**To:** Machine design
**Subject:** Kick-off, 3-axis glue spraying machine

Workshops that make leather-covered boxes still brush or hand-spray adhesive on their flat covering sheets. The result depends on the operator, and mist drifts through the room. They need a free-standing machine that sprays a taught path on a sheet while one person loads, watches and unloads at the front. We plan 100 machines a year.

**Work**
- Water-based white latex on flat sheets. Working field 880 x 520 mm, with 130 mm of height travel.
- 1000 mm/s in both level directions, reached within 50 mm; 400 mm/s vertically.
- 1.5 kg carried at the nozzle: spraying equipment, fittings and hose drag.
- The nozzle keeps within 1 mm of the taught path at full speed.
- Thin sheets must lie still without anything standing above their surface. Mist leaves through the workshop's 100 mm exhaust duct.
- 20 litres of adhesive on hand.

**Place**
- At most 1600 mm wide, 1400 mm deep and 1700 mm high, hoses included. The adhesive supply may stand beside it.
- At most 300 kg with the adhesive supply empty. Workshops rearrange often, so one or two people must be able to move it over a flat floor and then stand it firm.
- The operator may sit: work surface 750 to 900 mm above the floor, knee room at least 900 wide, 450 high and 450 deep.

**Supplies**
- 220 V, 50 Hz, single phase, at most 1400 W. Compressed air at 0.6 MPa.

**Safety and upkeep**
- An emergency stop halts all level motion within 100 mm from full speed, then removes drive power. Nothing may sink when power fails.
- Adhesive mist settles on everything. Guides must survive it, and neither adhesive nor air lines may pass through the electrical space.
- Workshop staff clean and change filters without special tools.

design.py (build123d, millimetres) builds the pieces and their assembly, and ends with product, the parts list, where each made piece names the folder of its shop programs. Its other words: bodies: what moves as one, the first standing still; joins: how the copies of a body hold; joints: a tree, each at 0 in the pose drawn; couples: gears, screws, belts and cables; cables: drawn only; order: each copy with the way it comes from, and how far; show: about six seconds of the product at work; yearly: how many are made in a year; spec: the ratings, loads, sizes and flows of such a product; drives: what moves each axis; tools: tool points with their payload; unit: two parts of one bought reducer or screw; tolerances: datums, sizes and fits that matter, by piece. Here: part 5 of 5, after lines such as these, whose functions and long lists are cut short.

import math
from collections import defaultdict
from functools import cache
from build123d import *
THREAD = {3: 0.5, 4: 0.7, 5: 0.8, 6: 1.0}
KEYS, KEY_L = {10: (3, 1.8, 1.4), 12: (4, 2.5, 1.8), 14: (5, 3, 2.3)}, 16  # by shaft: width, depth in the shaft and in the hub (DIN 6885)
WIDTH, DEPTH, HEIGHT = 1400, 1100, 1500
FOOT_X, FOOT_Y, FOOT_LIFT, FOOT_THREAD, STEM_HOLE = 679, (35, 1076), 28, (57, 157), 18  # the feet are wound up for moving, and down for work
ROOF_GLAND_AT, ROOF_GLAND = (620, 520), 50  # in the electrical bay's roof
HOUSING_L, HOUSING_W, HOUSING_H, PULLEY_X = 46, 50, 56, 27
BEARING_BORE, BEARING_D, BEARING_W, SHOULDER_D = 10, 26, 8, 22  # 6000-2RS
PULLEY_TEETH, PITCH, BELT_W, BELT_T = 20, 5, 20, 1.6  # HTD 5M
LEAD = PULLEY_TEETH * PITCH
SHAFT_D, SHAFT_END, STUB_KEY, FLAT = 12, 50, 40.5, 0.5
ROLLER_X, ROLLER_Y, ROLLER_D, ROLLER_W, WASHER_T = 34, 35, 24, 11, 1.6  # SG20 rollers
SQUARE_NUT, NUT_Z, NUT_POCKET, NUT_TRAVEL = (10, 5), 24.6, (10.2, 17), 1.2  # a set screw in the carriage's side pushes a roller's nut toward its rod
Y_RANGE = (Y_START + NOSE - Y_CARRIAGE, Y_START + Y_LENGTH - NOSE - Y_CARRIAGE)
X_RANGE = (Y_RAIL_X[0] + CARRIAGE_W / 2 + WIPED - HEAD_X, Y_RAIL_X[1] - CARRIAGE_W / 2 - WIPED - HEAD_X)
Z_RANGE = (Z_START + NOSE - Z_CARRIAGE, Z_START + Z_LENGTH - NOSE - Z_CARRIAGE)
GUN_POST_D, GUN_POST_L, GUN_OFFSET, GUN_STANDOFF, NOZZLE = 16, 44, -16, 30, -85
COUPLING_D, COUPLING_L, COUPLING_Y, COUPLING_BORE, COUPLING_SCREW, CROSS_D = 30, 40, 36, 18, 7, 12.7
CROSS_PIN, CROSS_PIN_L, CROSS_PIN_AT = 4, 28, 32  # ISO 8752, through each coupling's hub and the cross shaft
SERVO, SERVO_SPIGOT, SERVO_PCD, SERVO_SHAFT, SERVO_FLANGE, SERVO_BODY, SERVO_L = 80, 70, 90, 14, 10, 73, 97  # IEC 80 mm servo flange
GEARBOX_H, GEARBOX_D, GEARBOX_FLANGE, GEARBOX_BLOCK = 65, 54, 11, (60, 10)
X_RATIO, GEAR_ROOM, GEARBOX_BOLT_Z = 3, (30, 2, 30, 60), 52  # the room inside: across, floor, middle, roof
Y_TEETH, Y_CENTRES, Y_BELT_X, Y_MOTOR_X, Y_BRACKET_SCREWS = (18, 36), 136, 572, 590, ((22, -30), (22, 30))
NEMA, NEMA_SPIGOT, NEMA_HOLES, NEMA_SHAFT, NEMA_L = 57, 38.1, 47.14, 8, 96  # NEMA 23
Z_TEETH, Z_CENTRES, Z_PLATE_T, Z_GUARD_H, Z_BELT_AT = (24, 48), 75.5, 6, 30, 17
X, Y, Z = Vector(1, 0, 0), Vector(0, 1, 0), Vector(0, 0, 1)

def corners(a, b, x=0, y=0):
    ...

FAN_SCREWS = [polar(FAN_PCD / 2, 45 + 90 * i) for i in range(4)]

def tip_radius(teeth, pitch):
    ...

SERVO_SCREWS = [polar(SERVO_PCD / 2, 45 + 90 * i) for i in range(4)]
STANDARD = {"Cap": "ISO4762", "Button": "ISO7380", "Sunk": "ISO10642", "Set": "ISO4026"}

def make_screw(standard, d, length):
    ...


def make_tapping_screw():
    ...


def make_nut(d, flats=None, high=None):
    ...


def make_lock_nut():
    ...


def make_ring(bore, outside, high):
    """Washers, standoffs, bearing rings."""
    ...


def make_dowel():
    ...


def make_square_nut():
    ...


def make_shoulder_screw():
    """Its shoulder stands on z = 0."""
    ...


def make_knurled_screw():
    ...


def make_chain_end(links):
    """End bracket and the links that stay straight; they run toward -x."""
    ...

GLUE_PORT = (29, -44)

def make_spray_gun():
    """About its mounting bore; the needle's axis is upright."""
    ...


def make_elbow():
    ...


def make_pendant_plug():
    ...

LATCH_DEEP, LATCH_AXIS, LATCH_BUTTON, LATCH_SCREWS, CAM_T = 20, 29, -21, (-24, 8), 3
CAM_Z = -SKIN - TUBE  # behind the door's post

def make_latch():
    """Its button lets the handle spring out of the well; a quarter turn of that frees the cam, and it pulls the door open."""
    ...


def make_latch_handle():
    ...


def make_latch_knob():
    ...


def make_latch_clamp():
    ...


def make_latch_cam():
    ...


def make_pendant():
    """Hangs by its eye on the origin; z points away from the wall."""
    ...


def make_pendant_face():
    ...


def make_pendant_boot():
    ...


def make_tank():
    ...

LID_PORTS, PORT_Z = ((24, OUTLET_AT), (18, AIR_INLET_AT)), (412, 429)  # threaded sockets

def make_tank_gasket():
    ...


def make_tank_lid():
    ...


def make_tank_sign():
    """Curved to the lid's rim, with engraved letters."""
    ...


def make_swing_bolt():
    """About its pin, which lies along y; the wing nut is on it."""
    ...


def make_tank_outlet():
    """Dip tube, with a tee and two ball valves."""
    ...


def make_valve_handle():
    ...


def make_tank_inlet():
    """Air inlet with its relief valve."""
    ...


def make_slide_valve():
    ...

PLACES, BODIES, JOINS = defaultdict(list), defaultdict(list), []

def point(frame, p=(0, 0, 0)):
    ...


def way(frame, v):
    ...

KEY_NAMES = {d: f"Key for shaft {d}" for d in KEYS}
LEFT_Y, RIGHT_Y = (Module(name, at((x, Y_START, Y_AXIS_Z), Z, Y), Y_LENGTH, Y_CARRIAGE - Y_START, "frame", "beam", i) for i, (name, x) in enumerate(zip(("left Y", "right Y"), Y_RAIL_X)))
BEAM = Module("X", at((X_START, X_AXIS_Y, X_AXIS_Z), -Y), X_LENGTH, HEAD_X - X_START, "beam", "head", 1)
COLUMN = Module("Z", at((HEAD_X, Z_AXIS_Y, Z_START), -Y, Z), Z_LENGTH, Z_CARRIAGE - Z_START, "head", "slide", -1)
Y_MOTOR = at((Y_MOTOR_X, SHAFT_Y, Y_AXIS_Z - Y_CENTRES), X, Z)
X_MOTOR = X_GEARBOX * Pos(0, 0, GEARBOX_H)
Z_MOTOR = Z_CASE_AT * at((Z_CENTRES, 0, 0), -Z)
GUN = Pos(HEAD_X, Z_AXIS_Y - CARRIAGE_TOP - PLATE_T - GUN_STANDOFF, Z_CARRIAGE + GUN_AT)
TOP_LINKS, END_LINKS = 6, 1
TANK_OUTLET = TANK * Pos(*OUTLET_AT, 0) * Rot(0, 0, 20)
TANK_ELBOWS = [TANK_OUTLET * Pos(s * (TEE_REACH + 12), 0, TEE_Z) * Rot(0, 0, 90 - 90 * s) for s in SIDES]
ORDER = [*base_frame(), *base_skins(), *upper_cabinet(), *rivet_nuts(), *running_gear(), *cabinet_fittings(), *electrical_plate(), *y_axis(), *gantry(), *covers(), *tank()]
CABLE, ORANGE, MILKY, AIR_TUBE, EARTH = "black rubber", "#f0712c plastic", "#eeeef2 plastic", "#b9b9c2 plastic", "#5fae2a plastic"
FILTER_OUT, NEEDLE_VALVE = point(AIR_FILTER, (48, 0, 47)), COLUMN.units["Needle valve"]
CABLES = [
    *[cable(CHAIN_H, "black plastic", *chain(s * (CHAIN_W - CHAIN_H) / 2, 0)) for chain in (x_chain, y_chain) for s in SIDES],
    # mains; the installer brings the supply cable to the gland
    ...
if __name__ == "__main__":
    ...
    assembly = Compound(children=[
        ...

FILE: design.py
        *[place * make_chain_end(END_LINKS) for place in PLACES["Chain end"]],  # Chain end
        *[place * make_spray_gun() for place in PLACES["Spray gun"]],  # Spray gun
        *[place * make_elbow() for place in PLACES["Glue elbow"]],  # Glue elbow
        *[place * make_latch() for place in PLACES["Latch"]],  # Latch
        *[place * make_latch_handle() for place in PLACES["Latch handle"]],  # Latch handle
        *[place * make_latch_knob() for place in PLACES["Latch knob"]],  # Latch knob
        *[place * make_latch_clamp() for place in PLACES["Latch clamp"]],  # Latch clamp
        *[place * make_latch_cam() for place in PLACES["Latch cam"]],  # Latch cam
        *[place * make_shoulder_screw() for place in PLACES["Hinge pin"]],  # Hinge pin
        *[place * make_ring(6.4, 12, WASHER_T) for place in PLACES["Hinge washer"]],  # Hinge washer
        *[place * make_pendant() for place in PLACES["Pendant"]],  # Pendant
        *[place * make_pendant_face() for place in PLACES["Pendant face"]],  # Pendant face
        *[place * make_pendant_boot() for place in PLACES["Pendant boot"]],  # Pendant boot
        *[place * make_pendant_plug() for place in PLACES["Pendant plug"]],  # Pendant plug
        *[place * make_tank() for place in PLACES["Tank"]],  # Tank
        *[place * make_tank_gasket() for place in PLACES["Tank gasket"]],  # Tank gasket
        *[place * make_tank_lid() for place in PLACES["Tank lid"]],  # Tank lid
        *[place * make_tank_sign() for place in PLACES["Tank sign"]],  # Tank sign
        *[place * make_swing_bolt() for place in PLACES["Swing bolt"]],  # Swing bolt
        *[place * make_tank_outlet() for place in PLACES["Tank outlet"]],  # Tank outlet
        *[place * make_valve_handle() for place in PLACES["Valve handle"]],  # Valve handle
        *[place * make_elbow() for place in PLACES["Tank elbow"]],  # Tank elbow
        *[place * make_tank_inlet() for place in PLACES["Tank inlet"]],  # Tank inlet
        *[place * make_slide_valve() for place in PLACES["Slide valve"]],  # Slide valve
        *[place * make_tapping_screw() for place in PLACES["Tapping screw"]],  # Tapping screw
        *[place * make_knurled_screw() for place in PLACES["Knurled screw"]],  # Knurled screw
        *[place * make_dowel() for place in PLACES["Dowel"]],  # Dowel
        *[place * make_ring(5.3, 10, 1) for place in PLACES["Washer M5"]],  # Washer M5
        *[place * make_ring(6.4, 12, WASHER_T) for place in PLACES["Washer M6"]],  # Washer M6
        *[place * make_square_nut() for place in PLACES["Square nut M6"]],  # Square nut M6
        *[place * make_lock_nut() for place in PLACES["Lock nut M4"]],  # Lock nut M4
        *[place * make_nut(5) for place in PLACES["Nut M5"]],  # Nut M5
        *[place * make_nut(16) for place in PLACES["Nut M16"]],  # Nut M16
        *[place * make_screw("ISO7380", 3, 8) for place in PLACES["Button screw M3x8, thread lock"]],  # Button screw M3x8, thread lock
        *[place * make_screw("ISO7380", 3, 12) for place in PLACES["Button screw M3x12, thread lock"]],  # Button screw M3x12, thread lock
        *[place * make_screw("ISO7380", 3, 20) for place in PLACES["Button screw M3x20"]],  # Button screw M3x20
        *[place * make_screw("ISO7380", 4, 8) for place in PLACES["Button screw M4x8"]],  # Button screw M4x8
        *[place * make_screw("ISO7380", 4, 8) for place in PLACES["Button screw M4x8, thread lock"]],  # Button screw M4x8, thread lock
        *[place * make_screw("ISO7380", 4, 12) for place in PLACES["Button screw M4x12"]],  # Button screw M4x12
        *[place * make_screw("ISO7380", 4, 35) for place in PLACES["Button screw M4x35"]],  # Button screw M4x35
        *[place * make_screw("ISO7380", 5, 6) for place in PLACES["Button screw M5x6"]],  # Button screw M5x6
        *[place * make_screw("ISO7380", 5, 8) for place in PLACES["Button screw M5x8, thread lock"]],  # Button screw M5x8, thread lock
        *[place * make_screw("ISO7380", 5, 10) for place in PLACES["Button screw M5x10, thread lock"]],  # Button screw M5x10, thread lock
        *[place * make_screw("ISO7380", 5, 12) for place in PLACES["Button screw M5x12"]],  # Button screw M5x12
        *[place * make_screw("ISO7380", 6, 10) for place in PLACES["Button screw M6x10"]],  # Button screw M6x10
        *[place * make_screw("ISO7380", 6, 20) for place in PLACES["Button screw M6x20, thread lock"]],  # Button screw M6x20, thread lock
        *[place * make_screw("ISO4762", 4, 20) for place in PLACES["Cap screw M4x20"]],  # Cap screw M4x20
        *[place * make_screw("ISO4762", 4, 50) for place in PLACES["Cap screw M4x50"]],  # Cap screw M4x50
        *[place * make_screw("ISO4762", 4, 60) for place in PLACES["Cap screw M4x60"]],  # Cap screw M4x60
        *[place * make_screw("ISO4762", 5, 10) for place in PLACES["Cap screw M5x10, thread lock"]],  # Cap screw M5x10, thread lock
        *[place * make_screw("ISO4762", 5, 12) for place in PLACES["Cap screw M5x12, thread lock"]],  # Cap screw M5x12, thread lock
        *[place * make_screw("ISO4762", 5, 20) for place in PLACES["Cap screw M5x20, thread lock"]],  # Cap screw M5x20, thread lock
        *[place * make_screw("ISO4762", 5, 25) for place in PLACES["Cap screw M5x25"]],  # Cap screw M5x25
        *[place * make_screw("ISO4762", 6, 20) for place in PLACES["Cap screw M6x20"]],  # Cap screw M6x20
        *[place * make_screw("ISO4026", 4, 4) for place in PLACES["Set screw M4x4, thread lock"]],  # Set screw M4x4, thread lock
        *[place * make_screw("ISO4026", 4, 12) for place in PLACES["Set screw M4x12, thread lock"]],  # Set screw M4x12, thread lock
        *[place * make_screw("ISO4026", 5, 5) for place in PLACES["Set screw M5x5, thread lock"]],  # Set screw M5x5, thread lock
        *[place * make_screw("ISO10642", 4, 16) for place in PLACES["Sunk screw M4x16"]],  # Sunk screw M4x16
        *[place * make_screw("ISO10642", 5, 16) for place in PLACES["Sunk screw M5x16"]],  # Sunk screw M5x16
        *[place * make_screw("ISO10642", 6, 20) for place in PLACES["Sunk screw M6x20, thread lock"]],  # Sunk screw M6x20, thread lock
    ])


# ---------------------------------------------------------------- the product
BLUE, WHITE, BLACK, RED = "#0a8be6 paint", "#ecebe7 paint", "#18181a paint", "#a3150f paint"
TANK_GREY, BELT_GREY = "#c3bdb8 paint", "#48484a plastic"
CASTOR, FOOT = "swivel castor 75 mm with brake, 100 kg", "levelling foot M16 x 100, 95 across"
ISOLATOR = "rotary isolator switch, 2 poles, 250 V 20 A, with padlockable knob"
GEARBOX = "planetary gearbox 3:1 with keyed hollow output, for an 80 mm servo, 12 N m rated, 10 arcmin"
LATCH, WIRING_DUCT = "flush push-button latch 28 x 86 with pop-out handle and cam", "slotted wiring duct 60 x 80 with divider and lid, 750 long"
SERVO_MOTOR = "AC servo motor 80 mm, 220 V 400 W, 1.27 N m, 3.8 N m peak, 3000 rpm, 17-bit encoder"
STEPPER = "closed-loop stepper motor NEMA 23, 24 V 3 A, 1.0 N m, 1000-line encoder, brake 1 N m"
SPRAY_GUN = "automatic adhesive spray gun, nozzle 1.5, pilot operated, with fittings"
PRESSURE_TANK = "pressure tank 25 l, 0.4 MPa, with dip tube, valves and relief valve"
BRIGHT_SCREWS = ("Cap screw M4x20", "Cap screw M4x50", "Sunk screw M5x16")


def made(material, finish, *names, **words):
    return {name: {"folder": name.lower().replace(" ", "_"), "material": material, "finish": finish, **words} for name in names}


def bought(name, material, finish, grams, *threads):
    return {"bought": name, "material": material, "finish": finish, "grams": grams, **({"threads": list(threads)} if threads else {})}


def female(d, pitch, start, end, x=0, y=0):
    return {"male": False, "d": d, "pitch": pitch, "from": [x, y, start], "to": [x, y, end]}


def male(d, pitch, start, end):
    return {**female(d, pitch, start, end), "male": True}


def standard_screw(name):
    kind, _, size = name.split(",")[0].split()
    return {"bought": f"{STANDARD[kind]} {size}", **({"finish": "zinc steel"} if name in BRIGHT_SCREWS else {})}


def pulley(teeth, pitch, bore, belt, screw, grams, kind="keyed, two flanges"):
    inner = bore / 2 + KEYS[bore][2] if "two flanges" in kind else bore / 2
    thread = {"male": False, "d": screw, "pitch": THREAD[screw], "from": [round(tip_radius(teeth, pitch), 1), 0, 0], "to": [inner, 0, 0]}
    return bought(f"toothed pulley HTD {pitch}M, {teeth} teeth, bore {bore}, for a {belt} mm belt, {kind}", "aluminium 6061-T6", "aluminium", grams, thread)


def coupling():
    thread = {"male": False, "d": 5, "pitch": 0.8, "from": [COUPLING_D / 2, 0, COUPLING_SCREW], "to": [BEARING_BORE / 2 + KEYS[BEARING_BORE][2], 0, COUPLING_SCREW]}
    return bought(f"jaw coupling D30 L40, bore {BEARING_BORE} keyed, bore {CROSS_D} cross-drilled {CROSS_PIN}", "aluminium 6061-T6", RED, 57, thread)


def spindle(name, on, frame, p=(PULLEY_X, 0, 0), axis=Y):
    return {"name": name, "type": "hinge", "on": on, "moves": name, "at": point(frame, p), "axis": way(frame, axis)}


MODULES = ((LEFT_Y, "cross shaft"), (RIGHT_Y, "cross shaft"), (BEAM, "X pulley"), (COLUMN, "Z pulley"))

product = {
    "name": "3-axis glue spraying machine (gantry robot)",
    "yearly": 100,
    "pieces": {
        **made("mild steel S235", BLUE, "Sill rail", "Deck rail", "Toe rail", "Apron rail", "Rear rail", "Bearer", "Base post", "Table rib", "Box rib", "Filter runner", "Corner plate", "Hinge lug", "Hood post",
                 "Hood long rail", "Hood side rail", "Roof rib", "Gusset", "Left pedestal top", "Right pedestal top"),
        **made("steel DC01", BLUE, "Floor pan", "Bay roof", "Front skin", "Side band", "Left corner cover", "Right corner cover", "Knee liner", "Knee roof", "Gauge recess", "Control recess", "Suction box",
                 "Left pedestal wall", "Right pedestal wall", "Pedestal cheek", "Rear wall", "Roof"),
        **made("steel DC01", WHITE, "Left hood panel", "Right hood panel", "Rear hood panel", "Door", "Rear panel"),
        **made("mild steel S235", WHITE, "Door lug"),
        **made("stainless steel 304", "stainless steel", "Nameplate", "Slide cover"),
        **made("phenolic laminate", "#c4552b plastic", "Table", "Table ear"),
        **made("galvanised steel DX51D", "zinc steel", "Electrical plate", "Filter drawer"),
        **made("FR4", "green plastic", "Output board"),
        **made("aluminium 6063-T6", "#77777a anodised", "Y profile", "X profile", "Z profile", set=True),
        **made("aluminium 6061-T6", "#18181a anodised", "End plate", "End housing", "End cap", "Carriage", "Belt clamp", "Belt jaw"),
        **made("aluminium 6061-T6", "aluminium", "Rail support", "Left beam plate", "Right beam plate", "Beam bracket", "Head plate", "Gun arm"),
        **made("aluminium 6061-T6", "#a3150f anodised", "Z motor plate", "Z belt guard"),
        **made("stainless steel 303", "stainless steel", "Idler shaft", "Drive shaft", "Through shaft", "Cross shaft", "Gun post"),
        **made("mild steel S235", "zinc steel", "Sensor bracket", "Y motor bracket", "X chain arm", "Y chain bracket"),
        **made("steel DC01", "zinc steel", "Chain tray", "Y belt guard", "Home flag"),
        **made("acetal (POM)", "#f59a3c plastic", "Left wiper cap", "Right wiper cap"),
        **made("felt", "#d8d0b8 plastic", "Wiper felt"),
        **made("rubber NBR", "#58c4f5 plastic", "Buffer"),
        **made("rubber NBR", "black rubber", "Bumper"),
        "Weld nut": bought("DIN 929 weld nut M16", "mild steel S235", BLUE, 28, female(16, 2, 0, 13)),
        "Rivet nut M5": bought("rivet nut M5, flush head, knurled", "mild steel S235", "zinc steel", 1.5, female(5, 0.8, -4, -10.5)),
        "Castor plate": bought(CASTOR, "steel DC01", "zinc steel", 190),
        "Castor fork": bought(CASTOR, "steel DC01", "zinc steel", 380),
        "Castor hub": bought(CASTOR, "PP", "#8d8580 plastic", 70),
        "Castor tyre": bought(CASTOR, "TPU", "#8e1616 plastic", 60),
        "Foot": bought(FOOT, "mild steel S235", "chrome", 570, male(16, 2, *FOOT_THREAD[::-1])),
        "Foot pad": bought(FOOT, "rubber", "#ff6a10 plastic", 70),
        "Filter pad": bought("open-cell filter foam pad 240 x 520 x 20, 20 ppi", "foam", "#3a3a3c plastic", 75),
        "Suction fan": bought("centrifugal fan 220 V 370 W with thermal cut-out and a spigot for a 100 mm duct", "steel DC01", "dark grey paint", 7500, *[female(5, 0.8, 0, -8, x, y) for x, y in FAN_SCREWS]),
        "Lamp": bought("LED batten 24 V 10 W", "PC", "white plastic", 160),
        "Red button": bought("push button 22 mm, red, 1 NC", "zinc", "chrome", 50, male(22, 1, 0, -14)),
        "Red cap": bought("push button 22 mm, red, 1 NC", "PC", "#e01818 plastic", 3),
        "Green button": bought("push button 22 mm, green, 1 NO", "zinc", "chrome", 50, male(22, 1, 0, -14)),
        "Green cap": bought("push button 22 mm, green, 1 NO", "PC", "#10a070 plastic", 3),
        "Selector": bought("selector switch 22 mm, 2 positions", "zinc", "chrome", 50, male(22, 1, 0, -14)),
        "Selector knob": bought("selector switch 22 mm, 2 positions", "PC", "black plastic", 5),
        "Emergency stop": bought("emergency stop button 22 mm, latching, 2 NC", "zinc", "chrome", 55, male(22, 1, 0, -14)),
        "Stop mushroom": bought("emergency stop button 22 mm, latching, 2 NC", "PC", "#e01818 plastic", 10),
        "Isolator plate": bought(ISOLATOR, "PC", "#f7a11a plastic", 30, male(22, 1, 0, -14)),
        "Isolator knob": bought(ISOLATOR, "PC", "#c81414 plastic", 25),
        "Isolator switch": bought(ISOLATOR, "PA6-GF30 V0", "grey plastic", 120, female(22, 1, 0, 16)),
        "Socket": bought("panel socket GX16, 8 poles", "zinc", "chrome", 14, male(16, 1, 0, -14)),
        "Gauge": bought("panel pressure gauge 40 mm, 0 to 1 MPa", "stainless steel 304", "chrome", 80, male(40, 1.5, 0, -14)),
        "Gauge dial": bought("panel pressure gauge 40 mm, 0 to 1 MPa", "PC", "white plastic", 3),
        "Atomising regulator": bought("air regulator AR2000, 0.05 to 0.85 MPa", "aluminium A380", "#8c8c8c plastic", 190, male(30, 1.5, 10, 0)),
        "Tank regulator": bought("air regulator AR2000, 0.02 to 0.35 MPa", "aluminium A380", "#8c8c8c plastic", 190, male(30, 1.5, 10, 0)),
        "Panel nut M16": bought("panel nut M16 x 1", "brass C360", "chrome", 4, female(16, 1, 0, 4)),
        "Panel nut M20": bought("gland nut M20 x 1.5", "PA6", "black plastic", 2, female(20, 1.5, 0, 5)),
        "Panel nut M22": bought("panel nut M22 x 1", "PA6", "black plastic", 2, female(22, 1, 0, 6)),
        "Panel nut M30": bought("panel nut M30 x 1.5", "aluminium 6061-T6", "aluminium", 6, female(30, 1.5, 0, 7)),
        "Panel nut M40": bought("panel nut M40 x 1.5", "PA6", "black plastic", 4, female(40, 1.5, 0, 6)),
        "Panel nut M50": bought("gland nut M50 x 1.5", "PA6", "black plastic", 8, female(ROOF_GLAND, 1.5, 0, 6)),
        "Mains gland": bought("cable gland M20 x 1.5", "PA6", "black plastic", 10, male(20, 1.5, 0, -9)),
        "Bay gland": bought("cable gland M50 x 1.5 with a many-hole insert", "PA6", "black plastic", 45, male(ROOF_GLAND, 1.5, 0, -9)),
        "Tube guide": bought("bell-mouthed guide bush M20 x 1.5, bore 9", "acetal (POM)", "black plastic", 10, male(20, 1.5, 0, -9)),
        **{f"Union {d}": bought(f"bulkhead push-in union M16 x 1 for {d} mm tube", "stainless steel 304", "stainless steel", 35, male(16, 1, 0, -14)) for d in (6, 8)},
        "Hose clip": bought("twin clip for 8 mm tubes", "PA6", "black plastic", 2),
        "Pilot tube clip": bought("clip for 6 mm tube", "PA6", "black plastic", 1),
        "Grommet": bought("snap bush for a 40 mm hole", "PA6", "black plastic", 3),
        "Air filter": bought("air filter with shut-off valve and bracket, G1/4", "aluminium A380", "grey paint", 420),
        "Atomising valve": bought("solenoid valve 3/2, G1/4, 24 V 3 W, with bracket", "aluminium A380", "aluminium", 260),
        "Needle valve": bought("solenoid valve 3/2, G1/8, 24 V 2.5 W", "aluminium A380", "#8a857c paint", 110),
        "DIN rail": bought("DIN rail 35 x 7.5, 600 long", "galvanised steel DX51D", "zinc steel", 210),
        "Wiring duct": bought(WIRING_DUCT, "PVC", "grey plastic", 420),
        "Duct lid": bought(WIRING_DUCT, "PVC", "grey plastic", 120),
        "Breaker": bought("circuit breaker, 2 poles, 230 V C10", "PA6-GF30 V0", "white plastic", 220),
        "Contactor": bought("contactor 230 V 12 A with mirror contact, coil 24 V with diode", "PA6-GF30 V0", "grey plastic", 480),
        "Safety relay": bought("safety relay, 2 channels, 24 V, instant and 0.3 s delayed contacts, monitored reset", "PC V0", "yellow plastic", 190),
        "Fan relay": bought("relay with socket 250 V 10 A, coil 24 V", "PC V0", "black plastic", 90),
        "Power supply": bought("DIN rail power supply 220 V to 24 V 10 A 240 W", "aluminium 5052-H32", "aluminium", 1000),
        "Terminal strip": bought("terminal strip, 24 ways, four with 5 x 20 fuses, 500 V 24 A", "PA6 V0", "grey plastic", 220),
        "Servo drive": bought("AC servo drive 220 V 400 W, 2.8 A, 8.5 A peak, with STO and dynamic brake", "PC-ABS V0", "#2a2a2e plastic", 900),
        "Stepper drive": bought("closed-loop stepper drive 24 V 5 A with brake output", "aluminium 6063-T6", "black paint", 280),
        "Motion controller": bought("three-axis dispensing controller 24 V, 24 inputs, 6 outputs", "steel DC01", "dark grey paint", 600),
        "Mains filter": bought("mains filter 250 V 10 A", "steel DC01", "zinc steel", 250),
        "Board standoff": {"bought": "STANDOFF M3x12"},
        "Clinch nut M4": {"bought": "CLINCH M4"},
        "Earth stud": {"bought": "STUD M4x10"},
        "Earth lug": bought("ring terminal M4 for 1.5 mm2", "copper", "copper", 0.4),
        "Y guide rod": bought("hardened chromed shaft 8 h6 x 774", "hardened shaft steel", "chrome", 305),
        "X guide rod": bought("hardened chromed shaft 8 h6 x 1119", "hardened shaft steel", "chrome", 441),
        "Z guide rod": bought("hardened chromed shaft 8 h6 x 299", "hardened shaft steel", "chrome", 118),
        "Slot nut": bought("T-slot nut M5 for a 6 mm slot", "mild steel S235", "zinc steel", 3, female(5, 0.8, -0.5, -5.8)),
        "Roller": bought("U-groove track roller bearing SG20 2RS, 6 x 24 x 11", "bearing steel 100Cr6", "steel", 27),
        "Bearing inner ring": {"bought": "BEARING 6000"},
        "Bearing outer ring": {"bought": "BEARING 6000"},
        "Pulley": pulley(PULLEY_TEETH, PITCH, SHAFT_D, BELT_W, 5, 40),
        "Y wheel": pulley(Y_TEETH[1], PITCH, BEARING_BORE, BELT_W, 5, 150),
        "Y pinion": pulley(Y_TEETH[0], PITCH, SERVO_SHAFT, BELT_W, 4, 22, "keyed, no flanges"),
        "Z wheel": pulley(Z_TEETH[1], 3, BEARING_BORE, 9, 5, 57),
        "Z pinion": pulley(Z_TEETH[0], 3, NEMA_SHAFT, 9, 4, 9, "no flanges"),
        "Y belt": bought("toothed belt HTD 5M x 20, steel cord, open, 1685 long", "TPU", BELT_GREY, 135),
        "X belt": bought("toothed belt HTD 5M x 20, steel cord, open, 2375 long", "TPU", BELT_GREY, 190),
        "Z belt": bought("toothed belt HTD 5M x 20, steel cord, open, 735 long", "TPU", BELT_GREY, 58),
        "Y motor belt": bought("toothed belt HTD 5M 410 x 20", "rubber CR", "black rubber", 32),
        "Z motor belt": bought("toothed belt HTD 3M 261 x 9", "rubber CR", "black rubber", 6),
        "Shaft coupling": coupling(),
        "Gearbox case": bought(GEARBOX, "aluminium 6061-T6", "#18181a anodised", 620, *[female(5, 0.8, GEARBOX_H, GEARBOX_H - GEARBOX_FLANGE, x, y) for x, y in SERVO_SCREWS]),
        "Gearbox input": bought(GEARBOX, "alloy steel 42CrMo4", "steel", 130),
        "Gearbox output": bought(GEARBOX, "alloy steel 42CrMo4", "steel", 140),
        **{KEY_NAMES[d]: bought(f"parallel key {KEYS[d][0]} x {KEYS[d][0]} x {KEY_L}, round ends", "steel C45", "steel", round(KEYS[d][0] ** 2 * KEY_L * 0.0075, 1)) for d in (BEARING_BORE, SHAFT_D)},
        "Spring pin": bought(f"spring pin ISO 8752 {CROSS_PIN} x {CROSS_PIN_L}", "spring steel", "blackened steel", 1.7),
        "Servo motor": bought(SERVO_MOTOR, "aluminium 6063-T6", "aluminium", 1450),
        "Servo encoder": bought(SERVO_MOTOR, "PBT-GF30", "black plastic", 150),
        "Servo rotor": bought(SERVO_MOTOR, "steel C45", "steel", 500),
        "Stepper motor": bought(STEPPER, "aluminium A380", BLACK, 850, *[female(4, 0.7, 0, 6, x, y) for x, y in corners(NEMA_HOLES, NEMA_HOLES)]),
        "Stepper rotor": bought(STEPPER, "steel C45", "steel", 250),
        "Home switch": bought("inductive home switch 17 x 17 x 34, senses to 5 mm, 24 V PNP", "ABS", "#e03030 plastic", 20),
        "X chain run": bought("cable chain 17 x 32, R85, moving end bracket and links", "PA6-GF30", "black plastic", 190),
        "Chain end": bought("cable chain 17 x 32, R85, end bracket and links", "PA6-GF30", "black plastic", 110),
        "Spray gun": bought(SPRAY_GUN, "stainless steel 304", "stainless steel", 460, {"male": False, "d": 6, "pitch": 1, "from": [22, 0, 0], "to": [8, 0, 0]}),
        "Glue elbow": bought(SPRAY_GUN, "acetal (POM)", "black plastic", 15),
        "Latch": bought(LATCH, "zinc", "chrome", 85, *[female(4, 0.7, -LATCH_DEEP, 7.5 - LATCH_DEEP, 0, y) for y in LATCH_SCREWS]),
        "Latch handle": bought(LATCH, "zinc", "chrome", 35, female(4, 0.7, CAM_Z - CAM_T, CAM_Z - CAM_T + 10, 0, LATCH_AXIS)),
        "Latch knob": bought(LATCH, "zinc", "#d02828 paint", 6),
        "Latch clamp": bought("fixing clamp of the 28 x 86 latch", "steel DC01", "zinc steel", 45),
        "Latch cam": bought("cam 34 long for a 5.6 square", "mild steel S235", "zinc steel", 14),
        "Hinge pin": bought("shoulder screw 6 x 5, M5", "stainless steel 304", "stainless steel", 5, male(5, 0.8, 0, -8)),
        "Hinge washer": {"bought": "NYLON M6"},
        "Pendant": bought("teach pendant 24 V with screen and keypad", "ABS", "#55565a plastic", 230),
        "Pendant face": bought("teach pendant 24 V with screen and keypad", "ABS", "#c4c2c2 plastic", 170),
        "Pendant boot": bought("teach pendant 24 V with screen and keypad", "PVC", ORANGE, 20),
        "Pendant plug": bought("moulded plug of the pendant's cable, 8 poles", "PVC", ORANGE, 20),
        "Tank": bought(PRESSURE_TANK, "mild steel S235", TANK_GREY, 11500),
        "Tank gasket": bought(PRESSURE_TANK, "rubber EPDM", "black rubber", 35),
        "Tank lid": bought(PRESSURE_TANK, "mild steel S235", TANK_GREY, 3600, *[female(d, 1.5, *PORT_Z, *spot) for d, spot in LID_PORTS]),
        "Tank sign": bought("engraved aluminium sign NO SOLVENT, 93 x 16 x 1, curved to R162, self-adhesive", "aluminium 6061-T6", "#a3150f anodised", 4),
        "Swing bolt": bought(PRESSURE_TANK, "mild steel S235", "zinc steel", 300),
        "Tank outlet": bought(PRESSURE_TANK, "stainless steel 304", "stainless steel", 520, male(24, 1.5, *PORT_Z)),
        "Valve handle": bought(PRESSURE_TANK, "ABS", "#e83030 plastic", 3),
        "Tank elbow": bought(PRESSURE_TANK, "acetal (POM)", "black plastic", 15),
        "Tank inlet": bought(PRESSURE_TANK, "brass C360", "chrome", 210, male(18, 1.5, -8, 7)),
        "Slide valve": bought(PRESSURE_TANK, "aluminium 6061-T6", "#0a6fd6 paint", 30),
        "Tapping screw": {"bought": "TAPPING 2.9x6.5"},
        "Knurled screw": bought("knurled thumb screw M5 x 12", "mild steel S235", "zinc steel", 15, male(5, 0.8, 0, -12)),
        "Dowel": {"bought": "ISO2338 5x12"},
        "Washer M5": {"bought": "ISO7089 M5"},
        "Square nut M6": bought("square nut DIN 557 M6", "mild steel S235", "zinc steel", 3, female(6, 1, 0, SQUARE_NUT[1])),
        "Washer M6": {"bought": "ISO7089 M6"},
        "Lock nut M4": {"bought": "ISO10511 M4"},
        "Nut M5": {"bought": "ISO4032 M5"},
        "Nut M16": {"bought": "ISO4032 M16"},
        **{name: standard_screw(name) for name in PLACES if " screw M" in name},
    },

    "bodies": dict(BODIES),
    "joins": JOINS,
    "joints": [
        {"name": "Y", "type": "slide", "on": "frame", "moves": "beam", "at": point(RIGHT_Y.carriage), "axis": [0, 1, 0], "range": list(Y_RANGE)},
        {"name": "X", "type": "slide", "on": "beam", "moves": "head", "at": point(BEAM.carriage), "axis": [1, 0, 0], "range": list(X_RANGE)},
        {"name": "Z", "type": "slide", "on": "head", "moves": "slide", "at": point(COLUMN.carriage), "axis": [0, 0, 1], "range": list(Z_RANGE)},
        *[spindle(name, m.fixed, m.drive) for m, name in MODULES[1:]],
        *[spindle(f"{m.name} idler", m.fixed, m.frame, (-PULLEY_X, 0, 0)) for m, _ in MODULES],
        spindle("X rotor", "beam", X_MOTOR, (0, 0, 0), Z),
        spindle("Y rotor", "frame", Y_MOTOR, (0, 0, 0), -Z),
        spindle("Z rotor", "head", Z_MOTOR, (0, 0, 0), Z),
    ],
    "couples": [
        # A pulley moves its carriage through the belt that is clamped in the jaw, 100 mm a turn; pulley and jaw do not touch
        *[{"follows": name, "drive": m.axis, "ratio": 360 / LEAD, "between": [m.pulleys[0], m.jaw], "belt": m.belt} for m, name in MODULES[1:]],
        *[{"follows": f"{m.name} idler", "drive": name, "between": m.pulleys[::-1], "belt": m.belt} for m, name in MODULES],
        {"follows": "X rotor", "drive": "X pulley", "ratio": X_RATIO, "between": ["Gearbox input-1", "Gearbox output-1"], "unit": True},
        {"follows": "Y rotor", "drive": "cross shaft", "between": ["Y pinion-1", "Y wheel-1"], "belt": "Y motor belt-1"},
        {"follows": "Z rotor", "drive": "Z pulley", "between": ["Z pinion-1", "Z wheel-1"], "belt": "Z motor belt-1"},
    ],
    "drives": [
        {"joint": "Y", "by": ["Servo motor-1", "Servo rotor-1"], "rated": 150, "peak": 450, "speed": 1000},
        {"joint": "X", "by": ["Servo motor-2", "Servo rotor-2"], "rated": 210, "peak": 450, "speed": 1000},  # its drive limits the peak to what the belt bears
        {"joint": "Z", "by": ["Stepper motor-1", "Stepper rotor-1"], "rated": 80, "peak": 120, "speed": 400, "brake": True},
    ],
    "tools": [{"on": "Spray gun-1", "at": point(GUN, (GUN_OFFSET, 0, NOZZLE + 5)), "payload_kg": 1.5}],
    "tolerances": {"together": [["Rail support", "Left pedestal top"], ["Rail support", "Right pedestal top"], ["Beam bracket", "Left beam plate"], ["Beam bracket", "Right beam plate"]]},
    "cables": CABLES,
    "order": ORDER,
    "show": [
        {"move": {"Z": 100, "X": -280, "Y": -60}, "seconds": 1}, {"move": {"Z": -15}, "seconds": 0.5},
        {"move": {"X": 300}, "seconds": 1, "steady": True}, {"move": {"Y": 170}, "seconds": 0.4},
        {"move": {"X": -280}, "seconds": 1, "steady": True}, {"move": {"Y": 400}, "seconds": 0.4},
        {"move": {"X": 300}, "seconds": 1, "steady": True}, {"move": {"Z": 100}, "seconds": 0.5}, {"move": {"X": 0, "Y": 0, "Z": 0}, "seconds": 1},
    ],
    "spec": {"size": [None, None, HEIGHT], "grams": 230000, "volts": 220, "watts": 1400,
             "flows": [{"of": "glue", "bar": 4, "in": point(TANK_OUTLET, (0, 0, 45)), "out": point(TANK_ELBOWS[0], (0, 0, 17)), "bore": 4},
                       {"of": "glue", "bar": 4, "in": point(GUN, (GLUE_PORT[0], 0, GLUE_PORT[1] + 17)), "out": point(GUN, (GUN_OFFSET, 0, NOZZLE + 7)), "bore": 1.2}]},
}
